Police bomb disposal teams need a tracked robot, driven from a distance, to inspect, lift and disarm suspect objects indoors and out. The forces' own garages will look after it with ordinary hand tools.

1. Volume: 40 a year. This is a premium product; reliability counts for more than price.
2. It lifts 20 kg (200 N at the gripping end) at 1.8 m ahead of its tracks. It also picks objects off the ground and inspects places 2.5 m up. Objects are up to 150 mm wide.
3. It passes a clear opening of 700 mm. With its arm in the travelling position it is at most 2.1 m long, for our vans. It weighs at most 350 kg.
4. It drives at 4 km/h on the level, turns on the spot and climbs stairs of 40 degrees with 200 mm risers.
5. It works for two hours from its own 24 V supply, with 20 minutes of driving and 30 minutes of arm work. It is charged in place; our charging leads have MIL-DTL-5015 size 18 plugs.
6. It works in rain and in standing water 150 mm deep.
7. If power fails, neither the machine nor its load may move. A bystander can stop it by hand.
8. It is controlled by radio, and over a line of at least 150 m where radio is jammed. The operator sees ahead, behind and along the arm.
9. It has three separate firing circuits of 24 V and 2 A, safe until armed with a key.
10. A dead machine can be dragged out with 3,000 N.
11. The gripping end comes off by hand, without tools.
12. The maker has a general metalworking shop with machining, sheet work, welding and finishing. Outside suppliers offer castings, forgings, mouldings, extrusions, printed parts, electronics and standard components.

## Design

**What the stairs and the 20 kg ask**

Three cases size the machine: a 40 degree stair, a turn on the spot, and 200 N held far ahead. I allow 300 kg for the machine. With its load on the stair it pulls back with 320 × 9.81 × sin 40 = 2,020 N. The belt's cords run at a radius of 73 mm on the sprocket, so each track needs 74 Nm.

**A short footprint that moves**

Six wheel stations at 180 mm give 900 mm of ground contact. Stair edges with 200 mm risers lie 311 mm apart on the slope, so at least two always carry the belt.

On that stair, a centre of mass 400 mm up (an estimate) moves its line of weight 336 mm downhill. The lowest stair edge under the belt can lie 311 mm inside the base's end, only 139 mm behind its middle, so the machine could tip back.

A fixed base 250 mm longer at the rear would make that 389 mm, but it turns badly. With 540 mm between the tracks and a friction of 0.8, turning with the load takes 77 Nm a side on 900 mm and 98 Nm on 1,150 mm. I keep 900 mm and slide both wheel beams 250 mm fore and aft. Forward, they support the outstretched arm; rearward, they support the climb.

Each beam is guided by two roller carriages on a size 30 profile rail under the hull. A 6 kN screw actuator with a load brake moves it. Keels of 18 × 65 mm, tied by six ribs, carry the rails.

**Keeping the belt tight**

A full shift would lengthen the belt's path by about 80 mm if the idler stood still, so a fixed tensioner can't follow. The idler sits on a sloping strut with 92 mm of travel, pushed by a 2,500 N gas spring.

With the wheels fully back, the sprocket's wrap falls to about 49 degrees, too little for friction alone. Twelve sprocket bars therefore drive lugs inside the belt. At the belt's inside, 70 mm from the axle, the motor's peak pulls with 115 Nm / 0.070 m = 1,640 N, of which friction is estimated to pass 800 N. One lug takes the rest: 840 N / (25 × 38 mm) = 0.9 MPa.

**Track drives**

Each side has a 750 W motor with a 17:1 right-angle gearbox and a spring brake. It gives 36 Nm rated and 115 Nm at its peak, so stairs and turns are short-time duty. At 3,000 rpm the machine does 4.9 km/h.

The sprocket overhangs the hull, so its shaft has its own housing with two 6206 bearings 59 mm apart. An estimated belt load of 5.4 kN puts 5.4 × 92 / 59 = 8.4 kN on the outer one, which can bear 11.2 kN static.

**An arm without a turret**

A turret would aim the arm sideways, but it needs another drive and a large ring above the batteries. The tracks can already aim the machine. I use an A-frame on two blocks 310 mm apart, close to the hull's walls. Fine sideways aiming is the price.

The frame is 672 mm from pivot to apex, welded from 50 × 30 × 3 mm S355 box. The wrist stands 896 mm out along the boom, and a telescope adds 500 mm. Without that stroke the jaws reach only 1.6 m ahead of the tracks. A one-piece boom of the full length would make the machine 2.31 m long in the same travelling pose, instead of 1.84 m.

**What each arm joint must hold**

| Joint | Payload at full reach | Available |
|---|---|---|
| Shoulder | 200 N × 2.34 m = 468 Nm | 2 × 6 kN × 0.124 m = 1,490 Nm at the shortest lever |
| Boom | 200 N × 2.08 m = 416 Nm | 2 × 4.5 kN × 0.099 m = 890 Nm at the shortest lever |
| Wrist | 200 N × 0.683 m = 137 Nm | 260 Nm rated |

The arm's own weight adds an estimated 500 Nm at the shoulder, 300 Nm at the boom and 50 Nm at the wrist.

The two boom actuators meet on a balance beam that tilts on a trunnion. If one runs ahead, the beam tilts and the boom isn't twisted. This also leaves room between the frame's legs for the arm's control box.

**Boom and wrist**

The boom is a 50 × 3 mm square tube standing on its corner. V-shaped clamps then centre it and stop it rolling. This costs a quarter of its section modulus, but the payload bends it with only 393 Nm / 5,950 mm³ = 66 MPa at the front clamp. The arm's own 300 Nm bring this to about 116 MPa, and S355 yields at 355 MPa. A 40 × 4 mm tube slides inside on acetal guides, driven by a Tr16×4 screw.

The wrist uses a single-start worm and a bronze wheel of 54 teeth. The worm's lead angle of 3.8 degrees lets it hold the load unpowered. A second 16 mm pin, 36 mm from the axle, carries the torque into the fork.

**Gripping and changing tools**

A screw pulls a crosshead that swings two forked links; thin stays keep the fingers parallel. The jaws open to 171 mm. At the motor's peak each finger presses with at least 2,850 N × 14 / 84 = 475 N. With a rubber friction of 0.7, two pads hold 665 N against the payload's 200 N.

The mount tube is slit and closes on a keyed spigot under a cam lever. Open the lever, undo the cable coupler, and the gripper slides off.

**Power, stopping and firing**

The job takes about 26 Ah for driving (78 A for 20 minutes), 8 Ah for electronics and 8 Ah for the arm. Two 80 Ah AGM batteries in series cover 42 Ah. Lithium would save weight, but 49 kg low in the hull also steadies the arm. Two hooded vents air the batteries during charging.

The deck's stop button opens the motor contactor. The tracks have spring brakes, the actuators load brakes, and the wrist and jaws lock themselves.

The radio has a 200 m fibre pack beside it. Cameras stand on a pan and tilt head, on the boom and at the tail. Firing current passes a key and an arming relay, and each line stays shorted until it fires. Two lines run in coiled cords to the boom's tip; the third runs through a slip ring to a reel. Other arm cables run outside in clips and loops, where they can be seen and replaced.

**Making forty a year**

- **Hull:** laser-cut and folded 5052 aluminium, mostly 6 and 8 mm thick, welded. The shoulder blocks' screws go into steel inserts in a 12 mm rim.
- **Blocks, forks and clamps:** milled, mostly from 6061 aluminium.
- **Road wheels:** 24 a machine, turned from acetal.
- **Sprocket:** sand-cast A356 round one core, then bored and broached. From solid it would start as a 6 kg billet.
- **Belt:** rubber moulded round an endless aramid band. Eighty a year justify the mould.
- **Tow pin:** 3,000 N at mid-span between lugs 172 mm apart, middle to middle, bends the 16 mm pin with 320 MPa. Mild steel would yield, so it is 42CrMo4, which yields at 750 MPa when quenched and tempered.

**Assembly and service**

The hull is welded and painted first. Track drives, bogies, struts and belts follow, then batteries and electronics, deck, A-frame, boom and gripper. The bogies and the telescope are built on the bench. To change batteries, swing the A-frame forward, undo 14 hatch screws, the battery clamp and the leads, and lift them out.

**Check against the brief**

- **20 kg at 1.8 m:** the jaws reach 2.1 m ahead of the tracks, and the joints suffice by calculation. The load test and tipping test are still to be done.
- **Ground and 2.5 m height:** met for reach; the jaws get to the floor, and to 2.86 m with the frame upright and the tool in line with the boom. The boom camera is then only about 1.6 m up and looks up along the boom, so the view into high places is missed for now. The gripper needs a small camera of its own, with one more lead past the wrist, on its own plug that parts by hand, as the coupler's ten contacts are taken. The lead's way along the telescope and past the wrist has to be worked out, and so has its entry into the arm's control box, whose seven front openings are taken; the view is then to be tested.
- **150 mm objects:** met, 171 mm.
- **Opening and length:** met, 637 mm over the wheel screws and 1.84 m.
- **Mass:** 300 kg allowed for; to be weighed.
- **Speed:** met, 4.9 km/h.
- **Turning:** met on torque, 77 of 115 Nm.
- **Stairs:** met on peak torque, 74 of 115 Nm, but that is twice the rated 36 Nm, and how long the motors stand the heat, here and in turns, has to be worked out; stability has little margin, even with the wheels back, and the belt meets the first riser steeply. Both are to be tested. On stairs, up or down, the nose must point uphill and the arm be carried forward, as low as the steps allow, and a tilt sensor on the hull's circuit board halts the tracks gently otherwise; how far forward has to be worked out from the weighed centre of mass.
- **Two hours:** to be tested, as lead-acid batteries give less at high current.
- **Charging plug:** a MIL-DTL-5015 size 18 socket sits on the tail plate. Its insert and pin order must still be matched to the buyer's leads.
- **Rain and water:** the lower vent's edge is 187 mm up, but the shift actuators dip in at about 130 mm, so they are a type sealed for work under water (IP68). To be tested.
- **Power loss and stop:** brakes and stop button provided, to be tested under load. A safe stop by hand is missed for now, as the boom's tail can crush a hand at the button.
- **Control line and views:** line met, with 200 m of fibre for the 150 m. A radio is provided, and three cameras look ahead, behind and along the arm; radio range and blind spots are to be tested.
- **Firing circuits:** three provided; to be tested.
- **Towing:** with its brakes on and a friction of 0.8, the machine drags at 300 × 9.81 × 0.8 = 2,350 N, under the 3,000 N. The pin suffices by calculation; pull test to be done.
- **Gripper change:** met, by hand.
- **Hand tools:** hex keys and spanners suffice for batteries, fuses and circuit boards. Pressed bearings need a press and the gripper neck's ring nut a hook spanner; whether the garages have these must be asked.
- **Price:** not costed.

Weak spots remain. The channels beside the tracks clear the ground by only 46 mm; the buyer has yet to say if that is enough outdoors. The boom's tail can reach the rear deck when the frame is back and the boom up, and only the controller's limits prevent it. A hand at the stop button could be crushed there, so a pressure-sensitive edge under the tail must directly stop both the frame's swing back and the boom's rise, yet let them reverse to free the hand. Its circuit has to be worked out, as the two movements are driven from different boards, and so has the distance that the tail runs on after touching, as the edge must yield by more. The plates that hold the boom actuators' feet see an estimated 330 MPa at peak force. S355 would yield at 355 MPa, and if they gave way the load would drop, so they are cut from S690 steel: 690 / 330 = 2.1 times the peak. They come first in the load test.

The model that follows doesn't have the gripper's camera or the pressure-sensitive edge yet. Both must be in it before its release.

design.py (build123d, millimetres) builds the pieces and their assembly, and ends with product, the parts list, where each made piece names the folder of its shop programs. Its other words: bodies: what moves as one, the first standing still; joins: how the copies of a body hold; joints: a tree, each at 0 in the pose drawn; stops: copies that meet at the end of a range; loops: pins that close a linkage; couples: gears, screws, belts and cables; rolls: how it runs on the floor; springs: their two ends; cables: drawn only; order: each copy with the way it comes from, and how far; show: about six seconds of the product at work; along: threaded on before the wire is fixed; yearly: how many are made in a year; spec: the ratings, loads, sizes and flows of such a product; drives: what moves each axis; tools: tool points with their payload; harnesses: wires and cables with their ends, holds and runs, cut to length. Part 1 of 6:

FILE: design.py
"""Tracked bomb disposal robot: hull on two sliding bogies, A-frame, telescopic boom, wrist and gripper."""
import functools
import math
from collections import defaultdict
from contextlib import contextmanager

from build123d import *


X, Y, Z = Vector(1, 0, 0), Vector(0, 1, 0), Vector(0, 0, 1)
SIDES = {"right": -1, "left": 1}  # the robot's own sides; it faces -y
PITCH = {3: 0.5, 4: 0.7, 5: 0.8, 6: 1, 8: 1.25, 10: 1.5, 12: 1.75, 16: 2, 24: 1.5, 30: 1.5}  # ISO 261
CLEAR = {3: 3.4, 4: 4.5, 5: 5.5, 6: 6.6, 8: 9, 10: 11, 12: 13, 16: 16.5}  # ISO 273
FLATS = {5: 8, 6: 10, 8: 13, 10: 16, 12: 18, 16: 24, 24: 36}  # ISO 272
PLAY, TIGHT, LEAD_IN = 0.06, 0.07, 0.5  # running fit and press fit on the diameter; chamfer of ends and mouths
CLOSE_IN = 0.06  # what a bronze bush's bore loses when it is pressed in
SEAT, SEAT_PRESS, SEAT_BOND = 0.01, -0.02, 0.02  # bearings: k5 journals; N7 seats, or H7 where the ring is bonded in
DOWEL_PRESS = -0.02  # P7 round an m6 dowel
GLAND, GLAND_PITCH, GLAND_HIGH = 16, 1.5, 25  # EN 62444 cable gland

# Hull
HULL_HALF, HULL_WALL, TUB_T, TUB_BEND = 170, 8, 6, 10
HULL_IN = HULL_HALF - HULL_WALL
HULL_FLOOR, HULL_TOP, HULL_NOSE, HULL_TAIL, NOSE_RAKE = 135, 370, 140, 1080, 22
HULL_CHIN = HULL_NOSE + (HULL_TOP - HULL_FLOOR) * math.tan(math.radians(NOSE_RAKE))
FLOOR = HULL_FLOOR + TUB_T
NOSE = Pos(0, HULL_NOSE, HULL_TOP) * Rot(90 + NOSE_RAKE, 0, 0)  # z out of the nose plate, y up its slope
DECK_HALF, DECK_FRONT, DECK_REAR, DECK_T, RIM_T = 195, 103, 1105, 10, 12
GASKET_T, GASKET_W, FOAM_T, GASKET_GAP = 2.5, 7, 3, 2  # spacers hold the gap: rubber is squeezed 20%, foam 33%
RIM_TOP = HULL_TOP + RIM_T
DECK = RIM_TOP + GASKET_GAP + DECK_T
OPENING = ((-138, 138), (165, 1065))
HATCH_HOLE, HATCH_OUTLINE, HATCH_T = ((-133, 133), (257, 845)), ((-160, 160), (238, 864)), 4  # over both batteries, the fuses and the board
HATCH_SCREWS = [(x, 265 + 143 * i) for x in (-151, 151) for i in range(5)] + [(x, y) for x in (-52, 52) for y in (247, 855)]
DECK_SCREWS = [(x, y) for x in (-182, 182) for y in (300, 455, 610, 765)] + [(182, 1000), (182, 1092), (60, 1094), (-60, 1094)]
INSERT, INSERT_PITCH = 14, 1.5  # outer thread of the rim's M10 inserts
HANDLE_X, HANDLE_DROP, HANDLE_LIFT, HANDLE_REACH = 68, 54, 9, 70
HANDLE_SCREWS = [(x, y) for x in (-38, 0, 38) for y in (-20, 20)]
TOW_Y, TOW_LIFT, TOW_LUG_X, TOW_PIN, TOW_BAR_T = 100, 25, 86, 16, 8
TOW_SCREWS = [(x, 124) for x in (-125, -48, 48, 125)]
LASH_X, LASH_Y, LASH_DROP, LASH_PIN = 159, 120, 24, 10

# Tracks
TRACK_X, BELT_W, BELT_T, CLEATS, CLEAT_H = 270, 80, 8, 35, 12
LUG_W, LUG_H, LUG_ROOT, LUG_FLANK = 38, 14, 25, 15
CORDS_X, CORDS = (2 - BELT_W / 2, BELT_W / 2), (2.5, 4)  # one edge stands on the mould's floor
TREAD_D, FLANGE_D, FLANGE_T, WHEEL_PITCH, STATIONS = 100, 120, 6, 180, 6
AXLE_Z = CLEAT_H + BELT_T + TREAD_D / 2
WHEEL_YS = [WHEEL_PITCH * i for i in range(STATIONS)]
FLANGE_IN = BELT_W / 2 + 1
FLANGE_OUT = FLANGE_IN + FLANGE_T
BEAM_HALF, BEAM_R, AXLE_HALF, WHEEL_WEB = 20, 32, 39, 5
DIMPLES, DIMPLE_PCD, DIMPLE_D, DIMPLE_DEEP = 8, 72, 18, 1.5
WHEEL_BEARING = (20, 42, 12)  # 6004
IDLER, SPROCKET = (82, 358), (955, 280)
SPROCKET_R, SPROCKET_D, SPROCKET_EYE, SPROCKET_WEB, DRAW = 70, 175, 108, 12, 0.4
BARS, BAR_D, BAR_DEEP = 12, 10, 22  # along the cords the bars stand 38.0 apart, as the belt's lugs do
DRIVE_BEARING, DRIVE_SPAN = (30, 62, 16), 59  # two 6206: the belt's 5.4 kN at the peak put 8.4 kN on the outer one, of C0 = 11.2
DRIVE_BEARING_XS = (HULL_HALF, HULL_HALF + DRIVE_SPAN)
SEAL, SLEEVE_L = (35, 72, 10), 13  # DIN 3760, on an inner ring IR 30x35x13
HUB_FROM = DRIVE_BEARING_XS[1] + DRIVE_BEARING[2] + SLEEVE_L
HOUSING_END, HOUSING_D, HOUSING_FLANGE, HOUSING_PCD, HOUSING_PILOT = HUB_FROM - 1, 82, 10, 100, (72, 4)
HUB_L, HUB_D, HUB_BORE = 46, 56, DRIVE_BEARING[0] + 0.05
SHAFT_FROM, MOTOR_BORE, DRIVE_KEY = 70, 25, (8, 7, 40)  # DIN 6885 A
DRIVE_KEYS = ((MOTOR_BORE, 115), (DRIVE_BEARING[0], HUB_FROM + 22))

# Bogie rails and shift
RAIL_X, RAIL_T, RAIL_Y, RAIL_LOW, RAIL_TOP = 209, 12, (-45, 935), 46, 132
RAIL_BAR, KEEPER, RAIL_LIP = (30, 10), (5, 22), (5, 12)
RAIL_BAR_ZS, RAIL_SCREW_YS = (RAIL_LOW + RAIL_BAR[1] / 2, RAIL_TOP - RAIL_BAR[1] / 2), [225 * i - 5 for i in range(5)]
WAY, WAY_Y, WAY_Z, WAY_PITCH, WAY_SUNK = 28, (255, 1055), (RAIL_LOW + RAIL_TOP) / 2, 80, 12  # ISO 12090 size 30
CARRIAGE, CARRIAGE_YS, CARRIAGE_SCREWS = (60, 132, 42), (323, 737), [(y, z) for y in (-30, 30) for z in (-20, 20)]  # ISO 12090 size 30
WAY_X, WAY_SCREWS = RAIL_X - CARRIAGE[2], [(y, 0) for y in range(WAY_Y[0] + WAY_PITCH // 2, WAY_Y[1], WAY_PITCH)]
KEEL_T, KEEL_H = 18, 65
RIB_YS, RIB_T, RIB_DEEP, RIB_END = (265, 415, 575, 735, 895, 1045), 10, 32, 60
POST_D, POST_SUNK = 44, 15
RAIL_POSTS = [(y + WHEEL_PITCH / 2, 80) for y in WHEEL_YS[:-1]]
SHIFT_NOSE, SHIFT_FOOT, SHIFT_Z, SHIFT_TUBE, SHIFT_STROKE = 22, 845, 160, 420, 250
EYE, EYE_W, RAM_D, RAM_MOTOR, RAM_MOTOR_END = 16, 26, 30, 70, 215  # the large actuators
SHIFT_SOCKET = (618, 210)
FOOT_PAD, FOOT_PAD_T = ((-70, 70), (-24, 55)), 12

# Idler struts: z runs down the strut, y down and forward
STRUT_X, STRUT_SLOPE, STRUT_SPAN, STRUT_D, STRUT_BORE = 202, 30, (154, 400), 50, 44
STRUT_FEET, STRUT_PLATE_T, STRUT_SCREW = (205, 330), 20, 36
PLUNGER_D, PLUNGER_SPAN, PLUNGER_FLAT, PLUNGER_PIN, PLUNGER_TAPER = 40, (-20, 330), 10, 74, 12
STRUT_BUSH, STRUT_BUSH_AT, STRUT_RING, STRUT_RING_AT = (PLUNGER_D, STRUT_BORE, 30), STRUT_SPAN[0] + 1, (38, STRUT_BORE, 20), 304  # their middles 144 apart
GUIDE_PIN, GUIDE_D, GUIDE_BODY, GUIDE_T, GUIDE_BLOCK, IDLER_TRAVEL = (48, 135), 12, 26, 10, (20, 28), (-32, 60)
IDLER_BEARING_AT = 26
PLUG_L, SPRING_D, SPRING_ROD, SPRING_BODY, SPRING_OUT = 6, 28, 14, 148, 250
SPRING_SPAN = (STRUT_SPAN[1] - PLUG_L - (SPRING_OUT - 2 + IDLER_TRAVEL[0]), STRUT_SPAN[1] - PLUG_L)

# Inside the hull
BATTERY, BATTERY_YS, BATTERY_POLE = (260, 168, 211), (343, 533), (100, 55)
BATTERY_POSTS = [(x, sum(BATTERY_YS) / 2) for x in (-45, 45)]
BATTERY_PAD, BATTERY_GAP = (120, 36, 6), 4
TRAY_Z, TRAY_T, TRAY = 276, 4, ((-132, 132), (624, 882))
TRAY_POSTS = [(-120, 636), (120, 636), (-45, 872)]
TRAY_TOP, PILLAR_D = TRAY_Z + TRAY_T, 16
BOARD, BOARD_T, BOARD_LIFT = (180, 116), 1.6, 8
BOARD_HOLES = [(x, y) for x in (-85, 0, 85) for y in (-53, 53)]
BOARD_PLUGS = {"J1": (-20, -46), "J2": (-78, -12), "J3": (78, -14), "J4": (-64, -46), "J5": (50, -46), "J6": (-44, -46), "J7": (32, -46), "J8": (76, -32),
               "J9": (66, -46), **{f"J1{n + 1}": (28 * n - 70, 46) for n in range(6)}, "J17": (-4, -43), "J18": (8, -46), "J19": (19, -46)}
HULL_BOARD = Pos(-72, 750, TRAY_TOP + BOARD_LIFT) * Rot(0, 0, -90)
CONTROLLER_AT, CONTROLLER_SCREWS = (66, 822), [(x, y) for x in (-58, 58) for y in (-45, 45)]
SWITCHGEAR_Y, SWITCHGEAR_SCREWS, POLE_Y = 695, [(0, -36), (0, 36)], 14
SWITCHGEAR_XS, FUSE_XS = {"Fuse block": 26, "Return diode": 72, "Contactor": 110}, (-20, 0, 20)
ISOLATOR_AT, CHARGE_AT = (0, 300), (0, 220)  # on the tail plate
STOP_AT, PANEL_HOLE = (112, 968), 22.3  # on the deck, IEC 60947-5-1
VENT, VENT_ATS = 50, [(90, 330), (-90, 220)]  # on the tail plate: the outlet high, the inlet low

# Deck fittings
DECK_SOCKETS = [(12, 215), (78, 215)]
SOCKET_FLANGE, SOCKET_HOLE, SOCKET_THREAD = 35, 29, (28.6, 1.41)  # MIL-DTL-5015 shell 18, thread 1-1/8-18 UNEF
SOCKET_SCREWS = [(x, y) for x in (-13.5, 13.5) for y in (-13.5, 13.5)]  # MIL-DTL-5015 shell 18
RESET_AT = (-45, 205)
DECK_GLANDS = {"right": (-129, 905), "left": (129, 905), "radio": (20, 925), "mast": (-28, 905)}
SHELF, SHELF_T, SHELF_SCREWS = ((-288, -145), (935, 1204)), 12, [(-156, 950), (-156, 1020), (-156, 1092)]
PEDESTAL_AT, PEDESTAL, PEDESTAL_CAP = (-224, 1006), (70, 120, 120), 6
HEAD_SCREWS = [(x, y) for x in (-22, 22) for y in (-49, 49)]
PAN_TILT_AXIS, PAN_TILT_TOP = 64, 62
MAST_AT, MAST_D, MAST_WALL, MAST_TOP, MAST_SOCKET = (-180, 1183), 18, 2.5, 940, 60
REAR_CAMERA_AT, REAR_CAMERA_SCREWS = (-262, 1094), [(-19, 0), (19, 0)]
RADIO_AT, RADIO, RADIO_SCREWS = (-10, 1050), (210, 64, 62), [(x, y) for x in (-114, 114) for y in (-20, 20)]
RADIO_PLUG_XS = (-78, -26, 26, 78)
GUARD_D, GUARD_HALF, GUARD_HIGH, GUARD_SUNK, GUARD_BEND, GUARD_Y = 8, 98, 42, 14, 16, 12
GUARD_SOCKET, GUARD_SLOT = GUARD_D + 0.4, 2  # one socket locates the guard; the other is this much longer, for the bent rod's span
DRUM_AT, DRUM_D, DRUM_H = (-86, 956), 110, 58

# A-frame: z runs up the legs, y to the rear
PIVOT_Y, PIVOT_LIFT, PIVOT_D, PIVOT_W, PIVOT_FOOT, PIVOT_SCREW = 190, 26, 25, 29, 14, 36
PIVOT_PLAY = 0.5  # end play on each side of a leg's foot: to its block, and under the pin's head
PIVOT_Z, PIVOT_DOWEL, PIVOT_DOWEL_Y = DECK + PIVOT_LIFT, (8, 20), 16  # dowels
FRAME_LEAN, FRAME_L, SHOULDER_RANGE = 34, 672, (-29, 57)
FRAME = Pos(0, PIVOT_Y, PIVOT_Z) * Rot(-FRAME_LEAN, 0, 0)
LEG_X, LEG, LEG_WALL, LEG_FROM, KNEE, LEG_TOP, LEG_SPLAY = 192, (30, 50), 3, 120, 300, 593, 27
UPPER_LEG_L = (LEG_TOP - KNEE) / math.cos(math.radians(LEG_SPLAY))
CROSS_Z = 372
CROSS_HALF = LEG_X - (CROSS_Z - KNEE) * math.tan(math.radians(LEG_SPLAY)) - LEG[0] / 2 / math.cos(math.radians(LEG_SPLAY))
BUSH_D, BUSH_FLANGE = 31, 7
PIVOT_X = LEG_X - LEG[0] / 2 - BUSH_FLANGE - PIVOT_PLAY - PIVOT_W / 2
GUSSET_T, GUSSET_DEEP = 3, 60
CROWN_T, APEX_SCREWS = 12, [(x, y) for x in (-10, 10) for y in (-14, 14)]
PUSH_PIN, PUSH_X, ANCHOR_Y, ANCHOR_X, PUSH_TUBE = 205, 250, 880, 180, 490
GIMBAL, GIMBAL_RISE, GIMBAL_HALF, HORN_T, HORN_BOLTS = (-106, 26), 36, 20, 5, [(0, 58), (0, 102)]
GIMBAL_BUSH, TRUNNION_BUSH = (12, 14, 12), (10, 12, 10)  # 21 and 60 MPa at the actuators' peak, of 140
CROSS_LUG_XS, CROSS_LUG_T = (-15, 15), 10
REEL_AT, REEL_X, REEL_W, REEL_D, REEL_CORE, REEL_T = (104, 480), -108, 88, 140, 46, 3
BOX_HALF, BOX_Y, BOX_Z, BOX_T, BOX_END, BOX_BEND = 104, (-30, 78), (150, CROSS_Z - LEG[0] / 2), 3, 12, 4
BOX_STRIP, BOX_GLAND_Z, BOX_BOLT_XS, FRAME_CLIP_X = 300, 330, (-70, 70), -35
BOX_GLAND_XS, CORD_XS = {"right": -84, "telescope": -56, "camera": -28, "tip": 56, "left": 84}, (0, 28)
REEL_GLAND_AT, ARMING_KEY_AT, ARMING_KEY = (-72, 48), (72, 48), 16  # on the box's roof
BOX_INLETS = [(-20, -8), (50, -8)]
LID_SCREWS = [(x, z) for x in (-85, 0, 85) for z in (BOX_Z[0] + 5, BOX_STRIP + 7)]
ARM_BOARD = Pos(0, BOX_Y[1] - BOX_T - BOARD_LIFT, 232) * Rot(90, 0, 0)

# Boom: -y runs out along it, z up
BOOM_RISE, BOOM_DROP, BOOM_RANGE = 21.5, 78, (-68, 40)
APEX = (FRAME * Pos(0, 0, FRAME_L)).position
BOOM = Pos(APEX) * Rot(-BOOM_RISE, 0, 0) * Pos(0, 0, BOOM_DROP)
BOOM_TUBE, BOOM_WALL, BOOM_SPAN, BOOM_FLANGE_T = 50, 3, (-715, 562), 8
SLIDE_TUBE, SLIDE_WALL, SLIDE_TAIL, STROKE = 40, 4, 500, 500
WRIST_Y = -896
CRADLE_TOP, CRADLE_T, CHEEK_IN, CHEEK_T = -44, 8, 30, 10
CLAMP_YS, CAMERA_CLAMP_Y, CLAMP_W, CLAMP_R, CLAMP_BOLT, CLAMP_EAR, CLAMP_GAP = (-92, 85), -400, 44, 44, 50, 18, 1
SADDLE_SCREWS = [(x, y) for x in (-20, 20) for y in (-11, 11)]
TRUNNION, TRUNNION_SIZE, TRUNNION_HALF, TRUNNION_PIN = (-172, -80), 24, CHEEK_IN - 0.4, (10, 20)
TRUNNION_SEAT = CHEEK_IN + CHEEK_T + 0.4 - TRUNNION_PIN[1]
BALANCE_HALF, BALANCE_DEEP, BALANCE_CRANK, ROD_EYE, ROD_EYE_W = 82, 22, (52, 64), 12, 16
NIPPLE_AT = (0, -17, -42)
LIFT_TUBE, LIFT_MOTOR, LIFT_MOTOR_END = 440, 68, 170
NOSE_D, GUIDE_PCD, GUIDE_L, TAIL_PCD = 86, 72, 20, 92
TELE_MODULE, TELE_TEETH, TELE_FACE, TELE_LEAD = 1.5, (70, 44), 12, 4
TELE_CENTRES = TELE_MODULE * sum(TELE_TEETH) / 2
CASE_FLOOR, CASE_DEEP, CASE_R, CASE_WALL, CASE_LID = 22, 56, (66, 54), 10, 3
CASE = BOOM * Pos(0, BOOM_SPAN[1] + BOOM_FLANGE_T, 0) * Rot(-90, 0, 0)  # z to the rear, -y up
SCREW_BEARING = (12, 28, 8)  # 6001
TELE_MOTOR_PCD, TELE_MOTOR_L, TELE_CAP_PCD = 50, 215, 74
BOOM_CAMERA_AT, CAMERA_PLATE_T, CAMERA_PCD = (-70, -50), 8, 70

# Wrist, on the boom's axes at the axle
WRIST_DOWN, WRIST_RANGE = 82, (-158, 31)
WORM_MODULE, WORM_TEETH, WORM_PITCH_D, WORM_FACE, WORM_HALF = 2, 54, 30, 20, 18
WORM_Y = (WORM_MODULE * WORM_TEETH + WORM_PITCH_D) / 2
WORM_LEAD, HOB_R = math.pi * WORM_MODULE, WORM_PITCH_D / 2 + 1.25 * WORM_MODULE
THROAT_D, WORM_WHEEL_D = WORM_MODULE * (WORM_TEETH + 2), WORM_MODULE * (WORM_TEETH + 3)
WORM_HELIX = math.degrees(math.atan(WORM_MODULE / WORM_PITCH_D))
WORM_BEARING, WORM_SHIM = (15, 35, 11.75), 0.5  # 30202
BLOCK_HALF, BLOCK_Y, BLOCK_HIGH, WRIST_CHEEK_T, TIP_PLATE_T = 22, (44, 114), 48, 8, 10
CHEEK_SCREWS = [(98, -18), (98, 18)]
TIP_SCREWS = [(x, z) for x in (-12, 12) for z in (-37, 37)]
WORM_CAP_SCREWS = [(x, WORM_Y + y) for x in (-17, 17) for y in (-17, 17)]
MOTOR_PLATE_T, WRIST_MOTOR_SCREWS = 8, [(-30, -16), (30, -16), (30, 16)]
WRIST_PIN, DOG_R, SMALL_KEY, WORM_KEY, WORM_KEY_AT = 16, 36, (4, 4, 12), (4, 4, 25), 73
GUARD_X, GUARD_T, GUARD_SCREWS = 46, 3, [(WORM_Y + y, BLOCK_HIGH + MOTOR_PLATE_T / 2) for y in (-7, 5)]
TIP_Y = BLOCK_Y[1] + TIP_PLATE_T
JUNCTION, JUNCTION_SCREWS = ((-50, 14), (0, 74), (-72, -46)), [(-36, -60), (0, -60)]
JUNCTION_CORDS, FIRING_POST_YS = [(-12, 61), (1, 40)], (32, 44, 56, 68)

# Tool mount and gripper: z runs out to the jaws, y up
FORK_IN, FORK_HALF, FORK_BASE = BLOCK_HALF + WRIST_CHEEK_T + 0.5, 45, (72, 88)
SOCKET_L, SOCKET_D, SOCKET_FLOOR, SOCKET_PCD = 48, 80, 8, 34
MOUNT_D, MOUNT_WALL = 60, 4
CROSS_BLOCK = ((-88, 88), (-35, 35), (345, 395))
LOCK_SPAN, LOCK_PIVOT, LOCK_Z, LOCK_TURN, LOCK_THROW = (296, 338), (-19, 41), 325, -25, 1
SPIGOT_FROM, SPIGOT_KEY, SPIGOT_KEY_AT, SLIT_FROM = 275, (6, 10), 304, 272
TOOL_RAIL, TOOL_RAIL_WALL, TOOL_RAIL_SPAN = (80, 60), 3, (205, 536)
RAIL_BLOCK_T, TOOL_RAIL_Y, TOOL_RAIL_SCREW, SOCKET_BOLT, HANGER_SCREW = 30, -87, 54, 116, (-89, 244)
BODY_HALF, BODY_HIGH, BODY_END, BODY_WALL, FACE_T = 36, 35, 522, (478, 486), 8
BODY_SCREWS = [(x, y) for x in (-29.5, 29.5) for y in (-28.5, 28.5)]
ROLL_BEARING = (30, 62, 23.8)  # 3206
ROLL_MODULE, ROLL_TEETH, ROLL_FACE, ROLL_GEAR_AT = 1.5, 44, 14, 533
ROLL_CENTRES = ROLL_MODULE * ROLL_TEETH
ROLL_MOTOR_PCD, JAW_MOTOR_PCD = 40, 32
COVER_T, COVER_BEND, COVER_TOP, COVER_END, COVER_SLOPE = 2, 2, 116, 543, 6
COVER_BOLT, COVER_SCREWS = -60, [(8, 435), (-19, 468), (12, 481), (-19, 490)]
NECK_D, NECK_RING, NECK_END, NECK_SLOT = 64, 566, 622, 31
JAW_PIVOT, JAW_OFFSET, JAW_LINK, JAW_SHUT, JAW_SWING = (14, 584), (9.5, -10), 84, 2, 82
JAW_LINK_T, FINGER_HALF, FINGER_L, JAW_PIN, KNUCKLE_PIN, STAY_PIN, STAY_T = 8, 12, 30, 8, 6, 4, 3
JAW_HALF_STROKE = JAW_PIVOT[0] * math.tan(math.radians(JAW_SWING / 2))
CROSSHEAD_D, CROSSHEAD_SPAN, CROSSHEAD_PIN = 20, (-57, 10), (10, 28)
YOKE_D, YOKE_FROM, YOKE_SLOT = 30, -30, -22

# Materials and finishes
SHEET_ALU, ALU, STEEL, STRONG = "aluminium 5052-H32", "aluminium 6061-T6", "mild steel S235", "structural steel S355"
SHAFT, C45, STAINLESS, BRONZE, ACETAL = "alloy steel 42CrMo4", "steel C45", "stainless steel 304", "phosphor bronze", "acetal (POM)"
BLUE, BLACK, GREEN, OLIVE, CREAM = "#101a2c paint", "#141416 paint", "#4c7a3a paint", "#4a4c2c paint", "#cfc9b0 plastic"
ANODISED, GOLD, ZINC, BLACKENED = "#1b1b1e anodised", "#c9b873 zinc steel", "zinc steel", "blackened steel"


# ---------------------------------------------------------------- Features

CUT = Mode.SUBTRACT
PLANES = {"X": Plane.YZ, "Y": Plane.XZ, "Z": Plane.XY}  # sketches lie in (y, z), (x, z) and (x, y)
PIECES, _drawing = {}, []


def piece(name, **entry):
    """Lists a piece. Its solid carries its holes, its threads and its stages on the way, for the programs."""
    def listed(build):
        @functools.cache
        @functools.wraps(build)
        def make():
            _drawing.append({"holes": [], "threads": [], "stages": {}})
            solid = build()
            vars(solid).update(_drawing.pop(), entry=entry)
            if solid.threads:
                entry["threads"] = solid.threads
            return solid
        PIECES[name] = entry
        return make
    return listed


def made(name, material, finish, **more):
    return piece(name, folder=name.lower().replace(" ", "_"), material=material, finish=finish, **more)


def bought(name, what, finish, grams, **more):
    return piece(name, bought=what, finish=finish, grams=grams, **more)


def stage(name):
    """Keeps the piece as it stands now: "turned" off the lathe, "blank" before its holes."""
    _drawing[-1]["stages"].setdefault(name, BuildPart._get_context().part)


def both(half):
    return (-half, half)


def polar(r, degrees, about=(0, 0)):
    return (about[0] + r * math.cos(math.radians(degrees)), about[1] + r * math.sin(math.radians(degrees)))


def bolt_circle(d, count, start=45, about=(0, 0)):
    return [polar(d / 2, start + 360 * i / count, about) for i in range(count)]


def on(axis, level, points):
    """The points of a sketch, on the plane across that axis."""
    return [Vector({"X": (level, u, v), "Y": (u, level, v), "Z": (u, v, level)}[axis]) for u, v in points]


def shifted(points, by):
    return [(u + by[0], v + by[1]) for u, v in points]


def closed(runs):
    """A face bounded by arcs (start, middle, end) and single points, joined by straight lines."""
    edges = []
    for run, after in zip(runs, runs[1:] + runs[:1]):
        if len(run) == 3:
            edges.append(Edge.make_three_point_arc(*run))
        if (Vector(after[0]) - Vector(run[-1])).length > 1e-6:
            edges.append(Edge.make_line(run[-1], after[0]))
    return Face(Wire(edges))


def outline(*corners):
    """A polygon of corners (u, v), or (u, v, radius) where they are rounded."""
    runs = []
    for before, corner, after in zip(corners[-1:] + corners[:-1], corners, corners[1:] + corners[:1]):
        at, r = Vector(corner[:2]), corner[2] if len(corner) > 2 else 0
        a, b = (Vector(before[:2]) - at).normalized(), (Vector(after[:2]) - at).normalized()
        half = math.acos(max(-1, a.dot(b))) / 2
        runs.append([at + a * (r / math.tan(half)), at + (a + b).normalized() * (r / math.sin(half) - r), at + b * (r / math.tan(half))] if r else [at])
    return closed(runs)


def mirrored(*half):
    """An outline from the corners of its right half."""
    return outline(*half, *[(-corner[0], *corner[1:]) for corner in half[::-1]])


def tangents(circles):
    """For circles (u, v, radius) in anticlockwise order: the angles at which a band round them meets and leaves each."""
    leaves = [math.degrees(math.atan2(b[1] - a[1], b[0] - a[0]) - math.acos((a[2] - b[2]) / math.dist(a[:2], b[:2]))) for a, b in zip(circles, circles[1:] + circles[:1])]
    return [(meet, meet + (leave - meet) % 360) for meet, leave in zip(leaves[-1:] + leaves[:-1], leaves)]


def band(*circles):
    """The face inside a band round circles (u, v, radius), in anticlockwise order."""
    return closed([[polar(c[2], t, c) for t in (a, (a + b) / 2, b)] if c[2] else [c[:2]] for c, (a, b) in zip(circles, tangents(circles))])


def rectangle(u, v, r=0):
    return outline((u[0], v[0], r), (u[1], v[0], r), (u[1], v[1], r), (u[0], v[1], r))


def diamond(side):
    return outline(*bolt_circle(side * math.sqrt(2), 4, 0))


def disc(d, at=(0, 0)):
    return Face(Wire.make_circle(d / 2, Plane((*at, 0))))


def hexagon(flats):
    return outline(*bolt_circle(flats / math.cos(math.radians(30)), 6, 0))


def pad(axis, span, *faces, mode=Mode.ADD):
    """Extrudes sketches along an axis, between two levels."""
    way = on(axis, 1, [(0, 0)])[0]
    extrude([Pos(way * span[0]) * (PLANES[axis] * face) for face in faces], span[1] - span[0], dir=way, mode=mode)


def pocket(axis, span, *faces):
    pad(axis, span, *faces, mode=CUT)


def spun(*corners, at=Location(), mode=Mode.ADD):
    """Revolves a half section of corners (radius, z) or (radius, z, rounding) about z."""
    revolve(at * (Plane.XZ * outline(*corners)), Axis.Z.located(at), mode=mode)


def turned(start, *steps, bore=0, edge=LEAD_IN):
    """A turned body along z: steps (diameter, up to z), a bore as one diameter or as steps; outer corners are chamfered."""
    def stairs(rows):
        return [(d / 2, z) for (d, to), since in zip(rows, [start] + [row[1] for row in rows]) for z in (since, to)]
    ring = stairs(steps) + stairs(bore if isinstance(bore, list) else [(bore, steps[-1][1])])[::-1]
    corners = []
    for before, at, after in zip(ring[-1:] + ring[:-1], ring, ring[1:] + ring[:1]):
        a, b = Vector(before) - Vector(at), Vector(after) - Vector(at)
        if at[0] and a.cross(b).Z < 0 and min(a.length, b.length) > 2.2 * edge:
            corners += [tuple(Vector(at) + v.normalized() * edge)[:2] for v in (a, b)]
        else:
            corners.append(at)
    spun(*corners)
    if _drawing:
        stage("turned")


def note_thread(male, size, start, end, pitch=None):
    _drawing[-1]["threads"].append({"male": male, "d": size, "pitch": pitch or PITCH[size], "from": tuple(start), "to": tuple(end)})


def stud(size, shoulder, tip):
    """The steps of a threaded end with its DIN 76 relief, in the order of rising z."""
    relief = shoulder + math.copysign(2 * PITCH[size], tip - shoulder)
    note_thread(True, size, Z * relief, Z * tip)
    neck = size - 1.5 * PITCH[size]
    return [(neck, relief), (size, tip)] if tip > shoulder else [(size, relief), (neck, shoulder)]


def sink(points, way, section, **hole):
    stage("blank")
    tool = Solid.revolve(Plane.XZ * outline((0, 0), *section), 360, Axis.Z)
    add([Plane(Vector(at), z_dir=way) * tool for at in points], mode=CUT)
    _drawing[-1]["holes"] += [dict(hole, at=tuple(Vector(at)), way=tuple(way)) for at in points]


def drill_point(d, depth, blind):
    return [(d / 2, depth), (0, depth + blind * d / 2 / math.tan(math.radians(59)))]


def drill(points, way, d, depth, blind=False, countersink=0):
    mouth = [(countersink / 2, 0), (d / 2, (countersink - d) / 2)] if countersink else [(d / 2, 0)]
    sink(points, way, mouth + drill_point(d, depth, blind), d=d, depth=depth, blind=blind, countersink=countersink)


def ream(points, way, d, depth, blind=False):
    """Reamed holes with a lead-in; in a blind one the reamer stops short of the drill's cone."""
    floor = [(d / 2, depth - 0.5), (d / 2 - 0.15, depth - 0.5), *drill_point(d - 0.3, depth, True)] if blind else drill_point(d, depth, False)
    sink(points, way, [(d / 2 + 0.3, 0), (d / 2, 0.3), *floor], d=d, depth=depth, blind=blind, countersink=d + 0.6, ream=True)


def tap(points, way, size, depth, blind=True, pitch=None):
    """Tapped holes; blind ones are drilled three pitches deeper than their thread."""
    pitch = pitch or PITCH[size]
    core, drilled = round(size - pitch + 0.01, 1), depth + blind * 3 * pitch
    floor = [(core / 2, depth), *drill_point(core, drilled, True)] if blind else [(0, depth)]
    sink(points, way, [(size / 2, 0), (size / 2, depth), *floor], d=core, depth=drilled, blind=blind, countersink=0, tap=size, pitch=pitch, tap_depth=depth)
    for at in points:
        note_thread(False, size, Vector(at), Vector(at) + way * depth, pitch)


KEY_SEAT = {3: (1.8, 1.4), 4: (2.5, 1.8), 8: (4, 3.3)}  # DIN 6885: depth in shaft and hub, by width


def key_outline(key, z):
    reach = (key[2] - key[0]) / 2
    return band((0, z - reach, key[0] / 2), (0, z + reach, key[0] / 2))


def key_seat(d, key, z):
    pocket("X", (d / 2 - KEY_SEAT[key[0]][0], d), key_outline((key[0] - 0.03, *key[1:]), z))  # P9


def fitted_key(d, key, z):
    """The key that a bought shaft comes with."""
    floor = d / 2 - KEY_SEAT[key[0]][0]
    pad("X", (floor, floor + key[1]), key_outline(key, z))


def keyway(d, width, span):
    pocket("Z", span, rectangle((0, d / 2 + KEY_SEAT[width][1]), both(width / 2)))


def box_tube(axis, span, size, wall):
    pad(axis, span, rectangle(both(size[0] / 2), both(size[1] / 2), 1.5 * wall))
    pocket(axis, span, rectangle(both(size[0] / 2 - wall), both(size[1] / 2 - wall), 0.5 * wall))


def mitre(z, angle, keep):
    """Saws a tube that runs along z; the cut rises with x."""
    split(bisect_by=Plane((0, 0, z), z_dir=(-math.sin(math.radians(angle)), 0, math.cos(math.radians(angle)))), keep=keep)


def channel(half, back, lip, t, r):
    """The section of a folded U: its back at v = back, its legs out to v = lip."""
    inner = back + math.copysign(t, lip - back)
    return outline((-half, lip), (-half, back, r + t), (half, back, r + t), (half, lip), (half - t, lip), (half - t, inner, r), (t - half, inner, r), (t - half, lip))


BACKLASH = 0.1


def involute(module, teeth, shift=0, beyond=0):
    """Three points (radius, degrees off the tooth's middle) of a flank of 20 degrees, from the root out."""
    pitch_r, pressure = module * teeth / 2, math.radians(20)
    base, root, tip = pitch_r * math.cos(pressure), pitch_r - 1.25 * module + shift, pitch_r + module + shift + beyond
    thickness = math.pi * module / 2 + 2 * shift * math.tan(pressure) - BACKLASH

    def half_angle(r):
        roll = math.acos(min(1, base / r))
        return math.degrees(thickness / (2 * pitch_r) + math.tan(pressure) - pressure - math.tan(roll) + roll)
    return [(r, half_angle(r)) for r in (root + 0.03 * module, (root + tip) / 2, tip)]


def gear_outline(module, teeth):
    """Involute teeth, the first one on +x."""
    return closed([[polar(r, 360 * i / teeth + side * half) for r, half in involute(module, teeth)[::-side]] for i in range(teeth) for side in (-1, 1)])


# ---------------------------------------------------------------- Standard parts

CAP_HEAD = {3: 5.5, 4: 7, 5: 8.5, 6: 10, 8: 13, 10: 16, 12: 18, 16: 24}
BUTTON_HEAD = {3: 5.7, 4: 7.6, 5: 9.5, 6: 10.5, 8: 14}
LOCK_NUT = {5: (4.7, 6.2), 6: (5.2, 7), 8: (6.8, 9.2), 10: (8.4, 11.4), 12: (10.8, 14.4), 16: (14.8, 19.6)}
WASHER = {10: (10.5, 20, 2), 12: (13, 24, 2.5), 16: (17, 30, 3)}
SEAL_WASHER = {3: (3.4, 6.4, 1), 6: (6.7, 11, 1), 8: (8.7, 14, 1)}  # bonded seals, drawn without their rubber lip
LIMITER = {4: (4.3, 7, GASKET_GAP), 6: (6.4, 10, GASKET_GAP), 10: (10.3, 14, 4.5)}
WIDE_WASHER = {4: (4.3, 12, 1), 6: (6.4, 18, 1.6), 8: (8.4, 24, 2), 16: (17, 40, 6)}
SHOULDER = {10: (8, 13, 16, 7), 12: (10, 16, 18, 9), 16: (12, 18, 24, 11)}  # ISO 7379: thread, its length, head, its height


def shank(size, length):
    return [(0, -length), (0.4 * size, -length), (size / 2, 0.1 * size - length)]


def make_cap_screw(size, length):
    with BuildPart() as screw:
        r = CAP_HEAD[size] / 2
        spun(*shank(size, length), (size / 2, 0), (r, 0), (r, 0.9 * size), (0.9 * r, size), (0, size))
        pocket("Z", (0.45 * size, size), hexagon(0.8 * size))
    return screw.part


def make_button_screw(size, length):
    with BuildPart() as screw:
        r = BUTTON_HEAD[size] / 2
        spun(*shank(size, length), (size / 2, 0), (r, 0), (r, 0.1 * size), (0.7 * r, 0.55 * size, 0.3 * size), (0, 0.55 * size))
        pocket("Z", (0.2 * size, size), hexagon(0.6 * size))
    return screw.part


def make_sunk_screw(size, length):
    with BuildPart() as screw:
        spun(*shank(size, length), (size / 2, -0.62 * size), (1.12 * size, 0), (0, 0))
        pocket("Z", (-0.44 * size, 0), hexagon(0.6 * size))
    return screw.part


def make_set_screw(size, length):
    with BuildPart() as screw:
        spun(*shank(size, length), (size / 2, 0), (0, 0))
        pocket("Z", (-0.45 * size, 0), hexagon(0.5 * size))
    return screw.part


def make_bolt(size, length):
    with BuildPart() as bolt:
        spun(*shank(size, length), (size / 2, 0), (0, 0))
        pad("Z", (0, 0.64 * size), hexagon(FLATS[size]))
    return bolt.part


def make_shoulder_screw(d, length):
    size, thread_l, head_d, head_h = SHOULDER[d]
    with BuildPart() as screw:
        turned(-length - thread_l, (size, -length), (d - 0.04, 0), (head_d, head_h))
        pocket("Z", (head_h / 2, head_h), hexagon(d / 2))
    return screw.part


def make_lock_nut(size):
    with BuildPart() as nut:
        pad("Z", (0, LOCK_NUT[size][0]), hexagon(FLATS[size]))
        spun((0, LOCK_NUT[size][0]), (0.47 * FLATS[size], LOCK_NUT[size][0]), (0.4 * FLATS[size], LOCK_NUT[size][1]), (0, LOCK_NUT[size][1]))
        pocket("Z", (0, LOCK_NUT[size][1]), disc(size))
    return nut.part


def make_ring(bore, outside, width):
    """A washer, or one ring of a bearing."""
    with BuildPart() as ring:
        spun((bore / 2, 0), (outside / 2, 0), (outside / 2, width), (bore / 2, width))
    return ring.part


def make_plain_bush(bore, outside, width):
    """An ISO 3547 wrapped bush, as it is once pressed in."""
    return make_ring(bore + 0.02, outside + 0.04, width)


def make_dowel(d, length):
    with BuildPart() as dowel:
        turned(0, (d, length), edge=0.3)
    return dowel.part


def make_key(width, height, length):
    with BuildPart() as key:
        pad("X", (0, height), key_outline((width, height, length), 0))
    return key.part


# ---------------------------------------------------------------- Hull

PIVOT_BLOCKS = [(s * x, y) for x, y in ((PIVOT_X, PIVOT_Y), (ANCHOR_X, ANCHOR_Y)) for s in (-1, 1)]
PIVOT_SCREWS = [(x, y + dy) for x, y in PIVOT_BLOCKS for dy in both(PIVOT_SCREW)]
PIVOT_DOWELS = [(x, y + dy) for x, y in PIVOT_BLOCKS for dy in both(PIVOT_DOWEL_Y)]
RIM_SCREWS = DECK_SCREWS + TOW_SCREWS + SHELF_SCREWS
DECK_OUTLINE = (both(DECK_HALF), (DECK_FRONT, DECK_REAR))


def opening(out=0):
    return rectangle(*[(a - out, b + out) for a, b in OPENING], 12 + out)


def strut_frame(s):
    return Pos(s * STRUT_X, *IDLER) * Rot(-90 - STRUT_SLOPE, 0, 0)


STRUT_SCREWS = [tuple((strut_frame(1) * Pos(0, b, a)).position)[1:] for a in STRUT_FEET for b in both(STRUT_SCREW)]


@made("Hull side", SHEET_ALU, BLUE)
def make_hull_side():
    with BuildPart() as side:
        pad("X", (0, HULL_WALL), outline((HULL_NOSE, HULL_TOP), (HULL_CHIN, HULL_FLOOR, TUB_BEND + TUB_T), (HULL_TAIL, HULL_FLOOR, TUB_BEND + TUB_T), (HULL_TAIL, HULL_TOP)))
        pocket("X", (0, HULL_WALL), disc(HOUSING_PILOT[0] + 0.3, SPROCKET), disc(SOCKET_HOLE, SHIFT_SOCKET))
        drill(on("X", 0, STRUT_SCREWS + bolt_circle(HOUSING_PCD, 4, about=SPROCKET)), X, CLEAR[8], HULL_WALL)
        drill(on("X", 0, [(SHIFT_FOOT, SHIFT_Z)]), X, CLEAR[16], HULL_WALL)
        tap(on("X", 0, shifted(SOCKET_SCREWS, SHIFT_SOCKET)), X, 3, HULL_WALL, blind=False)
    return side.part


@made("Hull tub", SHEET_ALU, BLUE)
def make_hull_tub():
    lip = (HULL_NOSE + TUB_T * math.sin(math.radians(NOSE_RAKE)) * math.tan(math.radians(NOSE_RAKE)), HULL_TOP - TUB_T * math.sin(math.radians(NOSE_RAKE)))
    inner_chin = HULL_CHIN + TUB_T * math.tan(math.radians(45 - NOSE_RAKE / 2))
    with BuildPart() as tub:
        pad("X", both(HULL_IN), outline(lip, (HULL_CHIN, HULL_FLOOR, TUB_BEND + TUB_T), (HULL_TAIL, HULL_FLOOR, TUB_BEND + TUB_T), (HULL_TAIL, HULL_TOP),
                                        (HULL_TAIL - TUB_T, HULL_TOP), (HULL_TAIL - TUB_T, FLOOR, TUB_BEND), (inner_chin, FLOOR, TUB_BEND), polar(TUB_T, NOSE_RAKE, lip)))
        pocket("Y", (HULL_TAIL - TUB_T, HULL_TAIL), disc(PANEL_HOLE, ISOLATOR_AT), disc(SOCKET_HOLE, CHARGE_AT), *[disc(VENT + 0.5, at) for at in VENT_ATS])
        drill(on("Z", HULL_FLOOR, BATTERY_POSTS + TRAY_POSTS), Z, CLEAR[8], TUB_T)
        tap(on("Y", HULL_TAIL, shifted(SOCKET_SCREWS, CHARGE_AT)), -Y, 3, TUB_T, blind=False)
        tap([(NOSE * Pos(x + u, v - HANDLE_DROP)).position for x in both(HANDLE_X) for u, v in HANDLE_SCREWS], -Plane(NOSE).z_dir, 5, TUB_T, blind=False)
    return tub.part


@made("Keel", ALU, BLUE)
def make_keel():  # carries the guide rail; faced and tapped once the hull is welded
    with BuildPart() as keel:
        pad("Y", WAY_Y, rectangle((-KEEL_T, 0), (HULL_FLOOR - WAY_Z - KEEL_H, HULL_FLOOR - WAY_Z)))
        tap(on("X", 0, WAY_SCREWS), -X, 8, KEEL_T, blind=False)
    return keel.part


@made("Hull rib", SHEET_ALU, BLUE)
def make_hull_rib():  # ties the keels together against the bogies' roll moments
    half = WAY_X - KEEL_T
    with BuildPart() as rib:
        pad("Y", both(RIB_T / 2), mirrored((half - 60, -RIB_DEEP, 40), (half - 12, -RIB_END, 10), (half, -RIB_END), (half, 0)))
    return rib.part


@made("Foot pad", SHEET_ALU, BLUE)
def make_foot_pad():  # doubles the wall under the shift actuator's stud
    with BuildPart() as doubler:
        pad("X", both(FOOT_PAD_T / 2), rectangle(*FOOT_PAD, 12))
        drill([X * FOOT_PAD_T / 2], -X, CLEAR[16], FOOT_PAD_T)
    return doubler.part


@bought("Vent", "hooded breather vent M50x1.5, 12 cm2 open, with mesh, IP55", "black plastic", 45)
def make_vent():  # two of them air the batteries while they are charged, after EN 62485-2
    with BuildPart() as vent:
        turned(-14, (VENT, 0), (58, 16), (66, 28), bore=[(42, 24), (0, 28)])
        pocket("Z", (3, 15), *[Rot(0, 0, a) * rectangle(both(33), both(13)) for a in (0, 90)])
        pad("Z", (-3, 0), disc(44))  # its splash baffle and mesh, drawn as one disc
        note_thread(True, VENT, Z * 0, Z * -14, GLAND_PITCH)
    return vent.part


@bought("Vent nut", "lock nut M50x1.5, EN 62444", "black plastic", 12)
def make_vent_nut():
    with BuildPart() as nut:
        pad("Z", (0, 7), hexagon(60))
        tap([(0, 0, 0)], Z, VENT, 7, blind=False, pitch=GLAND_PITCH)
    return nut.part


@made("Hull rim", SHEET_ALU, BLUE)
def make_hull_rim():
    with BuildPart() as rim:
        pad("Z", (0, RIM_T), rectangle(*DECK_OUTLINE, 6))
        pocket("Z", (0, RIM_T), opening())
        tap(on("Z", RIM_T, RIM_SCREWS), -Z, 8, RIM_T, blind=False)
        tap(on("Z", RIM_T, PIVOT_SCREWS), -Z, INSERT, RIM_T, blind=False, pitch=INSERT_PITCH)
    return rim.part


@bought("Thread insert", "solid key-locking thread insert M10 / M14x1.5 x 12", "stainless steel", 7, material=STAINLESS)
def make_thread_insert():  # pulls out at 50 kN, over the screw's proof load of 35
    with BuildPart() as insert:
        pad("Z", (-RIM_T, 0), disc(INSERT))
        tap([(0, 0, 0)], -Z, 10, RIM_T, blind=False)
        note_thread(True, INSERT, Z * 0, Z * -RIM_T, INSERT_PITCH)
    return insert.part


@made("Deck gasket", "rubber EPDM", "black rubber")
def make_deck_gasket():
    with BuildPart() as gasket:
        pad("Z", (0, GASKET_T), opening(GASKET_W))
        pocket("Z", (0, GASKET_T), opening())
    return gasket.part


@made("Deck spacer", SHEET_ALU, BLUE)
def make_deck_spacer():  # the deck's screws clamp through it, outside the gasket
    with BuildPart() as spacer:
        pad("Z", (0, GASKET_GAP), rectangle(*DECK_OUTLINE, 6))
        pocket("Z", (0, GASKET_GAP), opening(GASKET_W + 1), *[disc(CLEAR[10], at) for at in RIM_SCREWS + PIVOT_SCREWS])
    return spacer.part


@made("Deck", ALU, BLUE)
def make_deck():
    with BuildPart() as deck:
        pad("Z", (-DECK_T, 0), rectangle(*DECK_OUTLINE, 6))
        pocket("Z", (-DECK_T, 0), rectangle(*HATCH_HOLE, 8), disc(PANEL_HOLE, STOP_AT), *[disc(SOCKET_HOLE, at) for at in DECK_SOCKETS])
        drill(on("Z", 0, RIM_SCREWS), -Z, CLEAR[8], DECK_T)
        drill(on("Z", 0, PIVOT_SCREWS), -Z, CLEAR[10], DECK_T)
        ream(on("Z", 0, PIVOT_DOWELS), -Z, PIVOT_DOWEL[0] + DOWEL_PRESS, DECK_T)
        tap(on("Z", 0, [at for socket in DECK_SOCKETS for at in shifted(SOCKET_SCREWS, socket)]), -Z, 3, DECK_T, blind=False)
        tap(on("Z", 0, HATCH_SCREWS + shifted(RADIO_SCREWS, RADIO_AT)), -Z, 6, DECK_T, blind=False)
        tap(on("Z", 0, [RESET_AT]), -Z, 12, DECK_T, blind=False, pitch=1)
        tap(on("Z", 0, [DRUM_AT]), -Z, 8, DECK_T, blind=False)
        tap(on("Z", 0, DECK_GLANDS.values()), -Z, GLAND, DECK_T, blind=False, pitch=GLAND_PITCH)
    return deck.part


@made("Hatch gasket", "foam", "black rubber")
def make_hatch_gasket():  # closed-cell EPDM
    with BuildPart() as gasket:
        pad("Z", (0, FOAM_T), rectangle(*HATCH_OUTLINE, 12))
        pocket("Z", (0, FOAM_T), rectangle(*HATCH_HOLE, 8), *[disc(LIMITER[6][1], at) for at in HATCH_SCREWS])
    return gasket.part

@made("Hatch", ALU, BLUE)
def make_hatch():
    with BuildPart() as hatch:
        pad("Z", (0, HATCH_T), rectangle(*HATCH_OUTLINE, 12))
        drill(on("Z", 0, HATCH_SCREWS), Z, CLEAR[6], HATCH_T)
    return hatch.part


@made("Lashing fork", ALU, BLUE)
def make_lashing_fork():
    with BuildPart() as fork:
        pad("X", both(20), outline((-13, 0), (-13, -LASH_DROP - 13, 13), (13, -LASH_DROP - 13, 13), (13, 0)))
        pocket("Y", both(13), rectangle(both(10), (-50, -12)))
        ream([(20, 0, -LASH_DROP)], -X, LASH_PIN + DOWEL_PRESS, 40)
    return fork.part


HANDLE = "stainless sprung chest handle 120 mm"


@bought("Handle plate", HANDLE, "stainless steel", 130)
def make_handle_plate():
    with BuildPart() as plate:
        pad("Z", (0, 2), rectangle(both(50), both(29), 5))
        pad("X", both(32), outline((-7, 1), (7, 1), (7, HANDLE_LIFT + 7, 7), (-7, HANDLE_LIFT + 7, 7)))
        pocket("X", both(32), disc(8.3, (0, HANDLE_LIFT)))
        drill(on("Z", 0, HANDLE_SCREWS), Z, CLEAR[5], 2)
    return plate.part


@bought("Handle bail", HANDLE, "stainless steel", 130)
def make_handle_bail():
    with BuildPart() as bail:
        sweep(Plane.YZ * disc(8), rectangle(both(58), (-HANDLE_REACH, 0), 14).outer_wire())
        pad("X", both(43), disc(12, (-HANDLE_REACH, 0)))  # its grip
    return bail.part


@made("Tow bar", ALU, BLUE)
def make_tow_bar():
    with BuildPart() as bar:
        pad("Z", (0, TOW_BAR_T), rectangle(both(138), (DECK_FRONT, DECK_FRONT + 36), 3))
        drill(on("Z", 0, TOW_SCREWS), Z, CLEAR[8], TOW_BAR_T)
    return bar.part


@made("Tow lug", ALU, BLUE)
def make_tow_lug():
    foot = TOW_BAR_T - TOW_LIFT
    with BuildPart() as lug:
        pad("X", both(10), outline((-17, foot, 4), (30, foot), (14, 17, 8), (-17, 17, 8)))
        drill([(10, 0, 0)], -X, TOW_PIN + 1.5, 20)
    return lug.part


TOW_RING_AT, TOW_RING_R = 2 * TOW_LUG_X + 21.5, 16


@made("Tow pin", SHAFT, ZINC)
def make_tow_pin():
    with BuildPart() as pin:
        turned(-6, (22, 0), (TOW_PIN, TOW_RING_AT + 8), edge=1)
        drill([(TOW_PIN / 2, 0, TOW_RING_AT)], -X, 4.5, TOW_PIN)
    return pin.part


@bought("Safety ring", "split ring 32 mm, spring wire 1.6", ZINC, 1.6)
def make_safety_ring():
    with BuildPart() as ring:
        Torus(TOW_RING_R, 0.8)
    return ring.part


# ---------------------------------------------------------------- Tracks

BELT_WHEELS = ((WHEEL_YS[0], AXLE_Z, TREAD_D / 2), (WHEEL_YS[-1], AXLE_Z, TREAD_D / 2), (*SPROCKET, SPROCKET_R), (*IDLER, TREAD_D / 2))
SPROCKET_WRAP = sum(tangents(BELT_WHEELS)[2]) / 2


def belt_stations(count):
    """Places on the belt's inside, x outward, evenly spaced along its cords from the middle of its wrap on the sprocket."""
    wraps, runs = tangents(BELT_WHEELS), []
    for wheel, after, (a, b) in zip(BELT_WHEELS, BELT_WHEELS[1:] + BELT_WHEELS[:1], wraps):
        runs.append((wheel, a, b, math.radians(b - a) * (wheel[2] + sum(CORDS) / 2), math.dist(polar(wheel[2], b, wheel), polar(after[2], b, after))))
    length = sum(arc + line for *_, arc, line in runs)
    first = sum(arc + line for *_, arc, line in runs[:2]) + runs[2][3] / 2
    for i in range(count):
        left = (first + i * length / count) % length
        for wheel, a, b, arc, line in runs:
            if left <= arc + line:
                angle = a + (b - a) * min(1, left / arc)
                yield Pos(*polar(wheel[2], angle, wheel)) * Rot(0, 0, angle) * Pos(0, max(0, left - arc))
                break
            left -= arc + line


def belt_band(out):
    return band(*[(y, z, r + out) for y, z, r in BELT_WHEELS])


@bought("Belt cords", "endless woven aramid band 78 x 1.5, rubberised", "#3b3835 rubber", 380, material="fabric", flexible=True)
def make_belt_cords():
    with BuildPart() as cords:
        pad("X", CORDS_X, belt_band(CORDS[1]))
        pocket("X", CORDS_X, belt_band(CORDS[0]))
    return cords.part


@made("Track belt", "rubber NR", "#3b3835 rubber")
def make_track_belt():
    """Of 85 Shore A. Where the wrap is shortest, friction passes 800 N of the peak's 1640, and the rest shears one lug with 0.9 MPa."""
    cleat = outline((BELT_T - 4, -15), (BELT_T + CLEAT_H, -11, 6), (BELT_T + CLEAT_H, 11, 6), (BELT_T - 4, 15))
    slope = math.tan(math.radians(LUG_FLANK))
    lug = outline(*[(x, s * (LUG_ROOT / 2 + x * slope)) for x, s in ((2, -1), (2, 1), (-LUG_H, 1), (-LUG_H, -1))])
    with BuildPart() as belt:
        pad("X", both(BELT_W / 2), belt_band(BELT_T))
        pad("X", both(BELT_W / 2), *[at * cleat for at in belt_stations(CLEATS)])
        pocket("X", both(BELT_W / 2), belt_band(0))
        pad("X", both(LUG_W / 2), *[at * lug for at in belt_stations(2 * CLEATS)])
        stage("moulded")
        pocket("X", CORDS_X, belt_band(CORDS[1]) - belt_band(CORDS[0]))
    return belt.part


def dimples():
    pocket("Z", (FLANGE_OUT - DIMPLE_DEEP, FLANGE_OUT), *[disc(DIMPLE_D, at) for at in bolt_circle(DIMPLE_PCD, DIMPLES)])


@made("Road wheel", ACETAL, "#2b2c2f plastic")
def make_road_wheel():
    with BuildPart() as wheel:
        turned(BEAM_HALF + 0.1, (26, BEAM_HALF + 1.5), (TREAD_D, FLANGE_IN), (FLANGE_D, FLANGE_OUT),
               bore=[(WHEEL_BEARING[0], AXLE_HALF), (CLEAR[8], AXLE_HALF + WHEEL_WEB), (34, FLANGE_OUT)], edge=1)
        dimples()
    return wheel.part


@made("Wheel axle", C45, "steel")
def make_wheel_axle():
    with BuildPart() as axle:
        turned(-AXLE_HALF, (WHEEL_BEARING[0] + SEAT, AXLE_HALF), edge=1)
        for end in (-1, 1):
            tap([Z * end * AXLE_HALF], Z * -end, 8, 18)
    return axle.part


@made("Wheel beam", ALU, ANODISED)
def make_wheel_beam():
    bore, outside, width = WHEEL_BEARING
    with BuildPart() as beam:
        pad("X", both(BEAM_HALF), band((WHEEL_YS[0], 0, BEAM_R), (WHEEL_YS[-1], 0, BEAM_R)))
        pocket("X", both(BEAM_HALF), *[disc(outside - 6, (y, 0)) for y in WHEEL_YS])
        for span in ((-BEAM_HALF, width - BEAM_HALF), (BEAM_HALF - width, BEAM_HALF)):
            pocket("X", span, *[disc(outside + SEAT_BOND, (y, 0)) for y in WHEEL_YS])
        pocket("X", (BEAM_HALF - POST_SUNK, BEAM_HALF), *[disc(20, at) for at in shifted(RAIL_POSTS, (0, -AXLE_Z))])
        drill(on("X", BEAM_HALF, shifted(RAIL_POSTS, (0, -AXLE_Z))), -X, CLEAR[12], 2 * BEAM_HALF)
    return beam.part


@made("Rail post", ALU, ANODISED)
def make_rail_post():
    with BuildPart() as post:
        turned(0, (POST_D, TRACK_X - BEAM_HALF - RAIL_X - RAIL_T), bore=CLEAR[12])
    return post.part


WEB_SCREWS = [at for y in CARRIAGE_YS for at in shifted(CARRIAGE_SCREWS, (y, WAY_Z))]


@made("Rail web", STRONG, BLACK)
def make_rail_web():
    with BuildPart() as web:
        pad("X", both(RAIL_T / 2), rectangle(RAIL_Y, (RAIL_LOW, RAIL_TOP), 4))
        pad("X", both(RAIL_T / 2), band((SHIFT_NOSE, SHIFT_Z, 20), (SHIFT_NOSE - 45, RAIL_TOP - 5, 0), (SHIFT_NOSE + 70, RAIL_TOP - 5, 0)))
        drill([(RAIL_T / 2, SHIFT_NOSE, SHIFT_Z)], -X, CLEAR[16], RAIL_T)
        for s in (-1, 1):  # countersunk from both faces, so that one web serves either side
            drill(on("X", s * RAIL_T / 2, WEB_SCREWS), X * -s, CLEAR[8], RAIL_T / 2, countersink=18)
        tap(on("X", RAIL_T / 2, RAIL_POSTS), -X, 12, RAIL_T, blind=False)
        tap([(RAIL_T / 2, y, z) for y in RAIL_SCREW_YS for z in RAIL_BAR_ZS], -X, 5, RAIL_T, blind=False)
    return web.part


@made("Rail bar", ALU, BLACK)
def make_rail_bar():
    """With the keeper and the lip, two of them make the channel that keeps stones off the guide."""
    with BuildPart() as bar:
        pad("Y", RAIL_Y, rectangle(both(RAIL_BAR[0] / 2), both(RAIL_BAR[1] / 2)))
        drill([(RAIL_BAR[0] / 2, y, 0) for y in RAIL_SCREW_YS], -X, CLEAR[5], RAIL_BAR[0])
    return bar.part


def rail_strip(size, middle):
    pad("Y", RAIL_Y, rectangle(both(size[0] / 2), both(size[1] / 2)))
    drill([(size[0] / 2, y, -middle) for y in RAIL_SCREW_YS], -X, CLEAR[5], size[0])


KEEPER_AT, LIP_AT = -4, (RAIL_BAR[1] - RAIL_LIP[1]) / 2  # their middles over their bars'


@made("Rail keeper", ALU, BLACK)
def make_rail_keeper():
    with BuildPart() as keeper:
        rail_strip(KEEPER, KEEPER_AT)
    return keeper.part


@made("Rail lip", ALU, BLACK)
def make_rail_lip():
    with BuildPart() as lip:
        rail_strip(RAIL_LIP, LIP_AT)
    return lip.part


def way_section(play=0):
    """The guide rail's waisted section, standing on u = 0."""
    half = [(0, WAY / 2 + play), (8, WAY / 2 + play), (12, WAY / 2 - 4 + play), (16, WAY / 2 - 4 + play), (20, WAY / 2 + play), (WAY - 4, WAY / 2 + play), (WAY + play, WAY / 2 - 4)]
    return outline(*half, *[(u, -v) for u, v in half[::-1]])


@bought("Guide rail", "profile rail ISO 12090 size 30 for rollers, 800 long, black-chromed, with plugs for its screw holes", "#1b1b1e steel", 3500)
def make_guide_rail():
    with BuildPart() as rail:
        pad("Y", WAY_Y, way_section())
        pocket("X", (WAY - WAY_SUNK, WAY), *[disc(14, at) for at in WAY_SCREWS])
        drill(on("X", 0, WAY_SCREWS), X, CLEAR[8], WAY)
    return rail.part


@bought("Guide carriage", "long linear roller carriage ISO 12090 size 30 with double seals and scrapers, C0 105 kN, roll moment 1800 Nm", "steel", 1000)
def make_guide_carriage():  # weight and belt tension put 6 kN and 490 Nm on a pair
    width, length, height = CARRIAGE
    with BuildPart() as carriage:
        pad("Y", both(length / 2 - 18), rectangle((6, height), both(width / 2), 1))
        pad("Y", both(length / 2), rectangle((6, height - 1), both(width / 2 - 1), 3))
        pocket("Y", both(length / 2), way_section(0.04))
        tap(on("X", height, CARRIAGE_SCREWS), -X, 8, 10)
    return carriage.part


def eye_journal(middle, end_play=0.3):
    """The steps that carry an actuator's eye, its washer and its M12 nut."""
    end = middle + EYE_W / 2 + end_play
    return [(EYE - PLAY, end), *stud(12, end, end + 19)]


@made("Nose stud", SHAFT, GOLD)
def make_nose_stud():
    reach = TRACK_X - RAIL_X - RAIL_T
    with BuildPart() as pin:
        turned(-32, *stud(16, 0, -32), (28, reach - EYE_W / 2 - 0.3), *eye_journal(reach))
    return pin.part
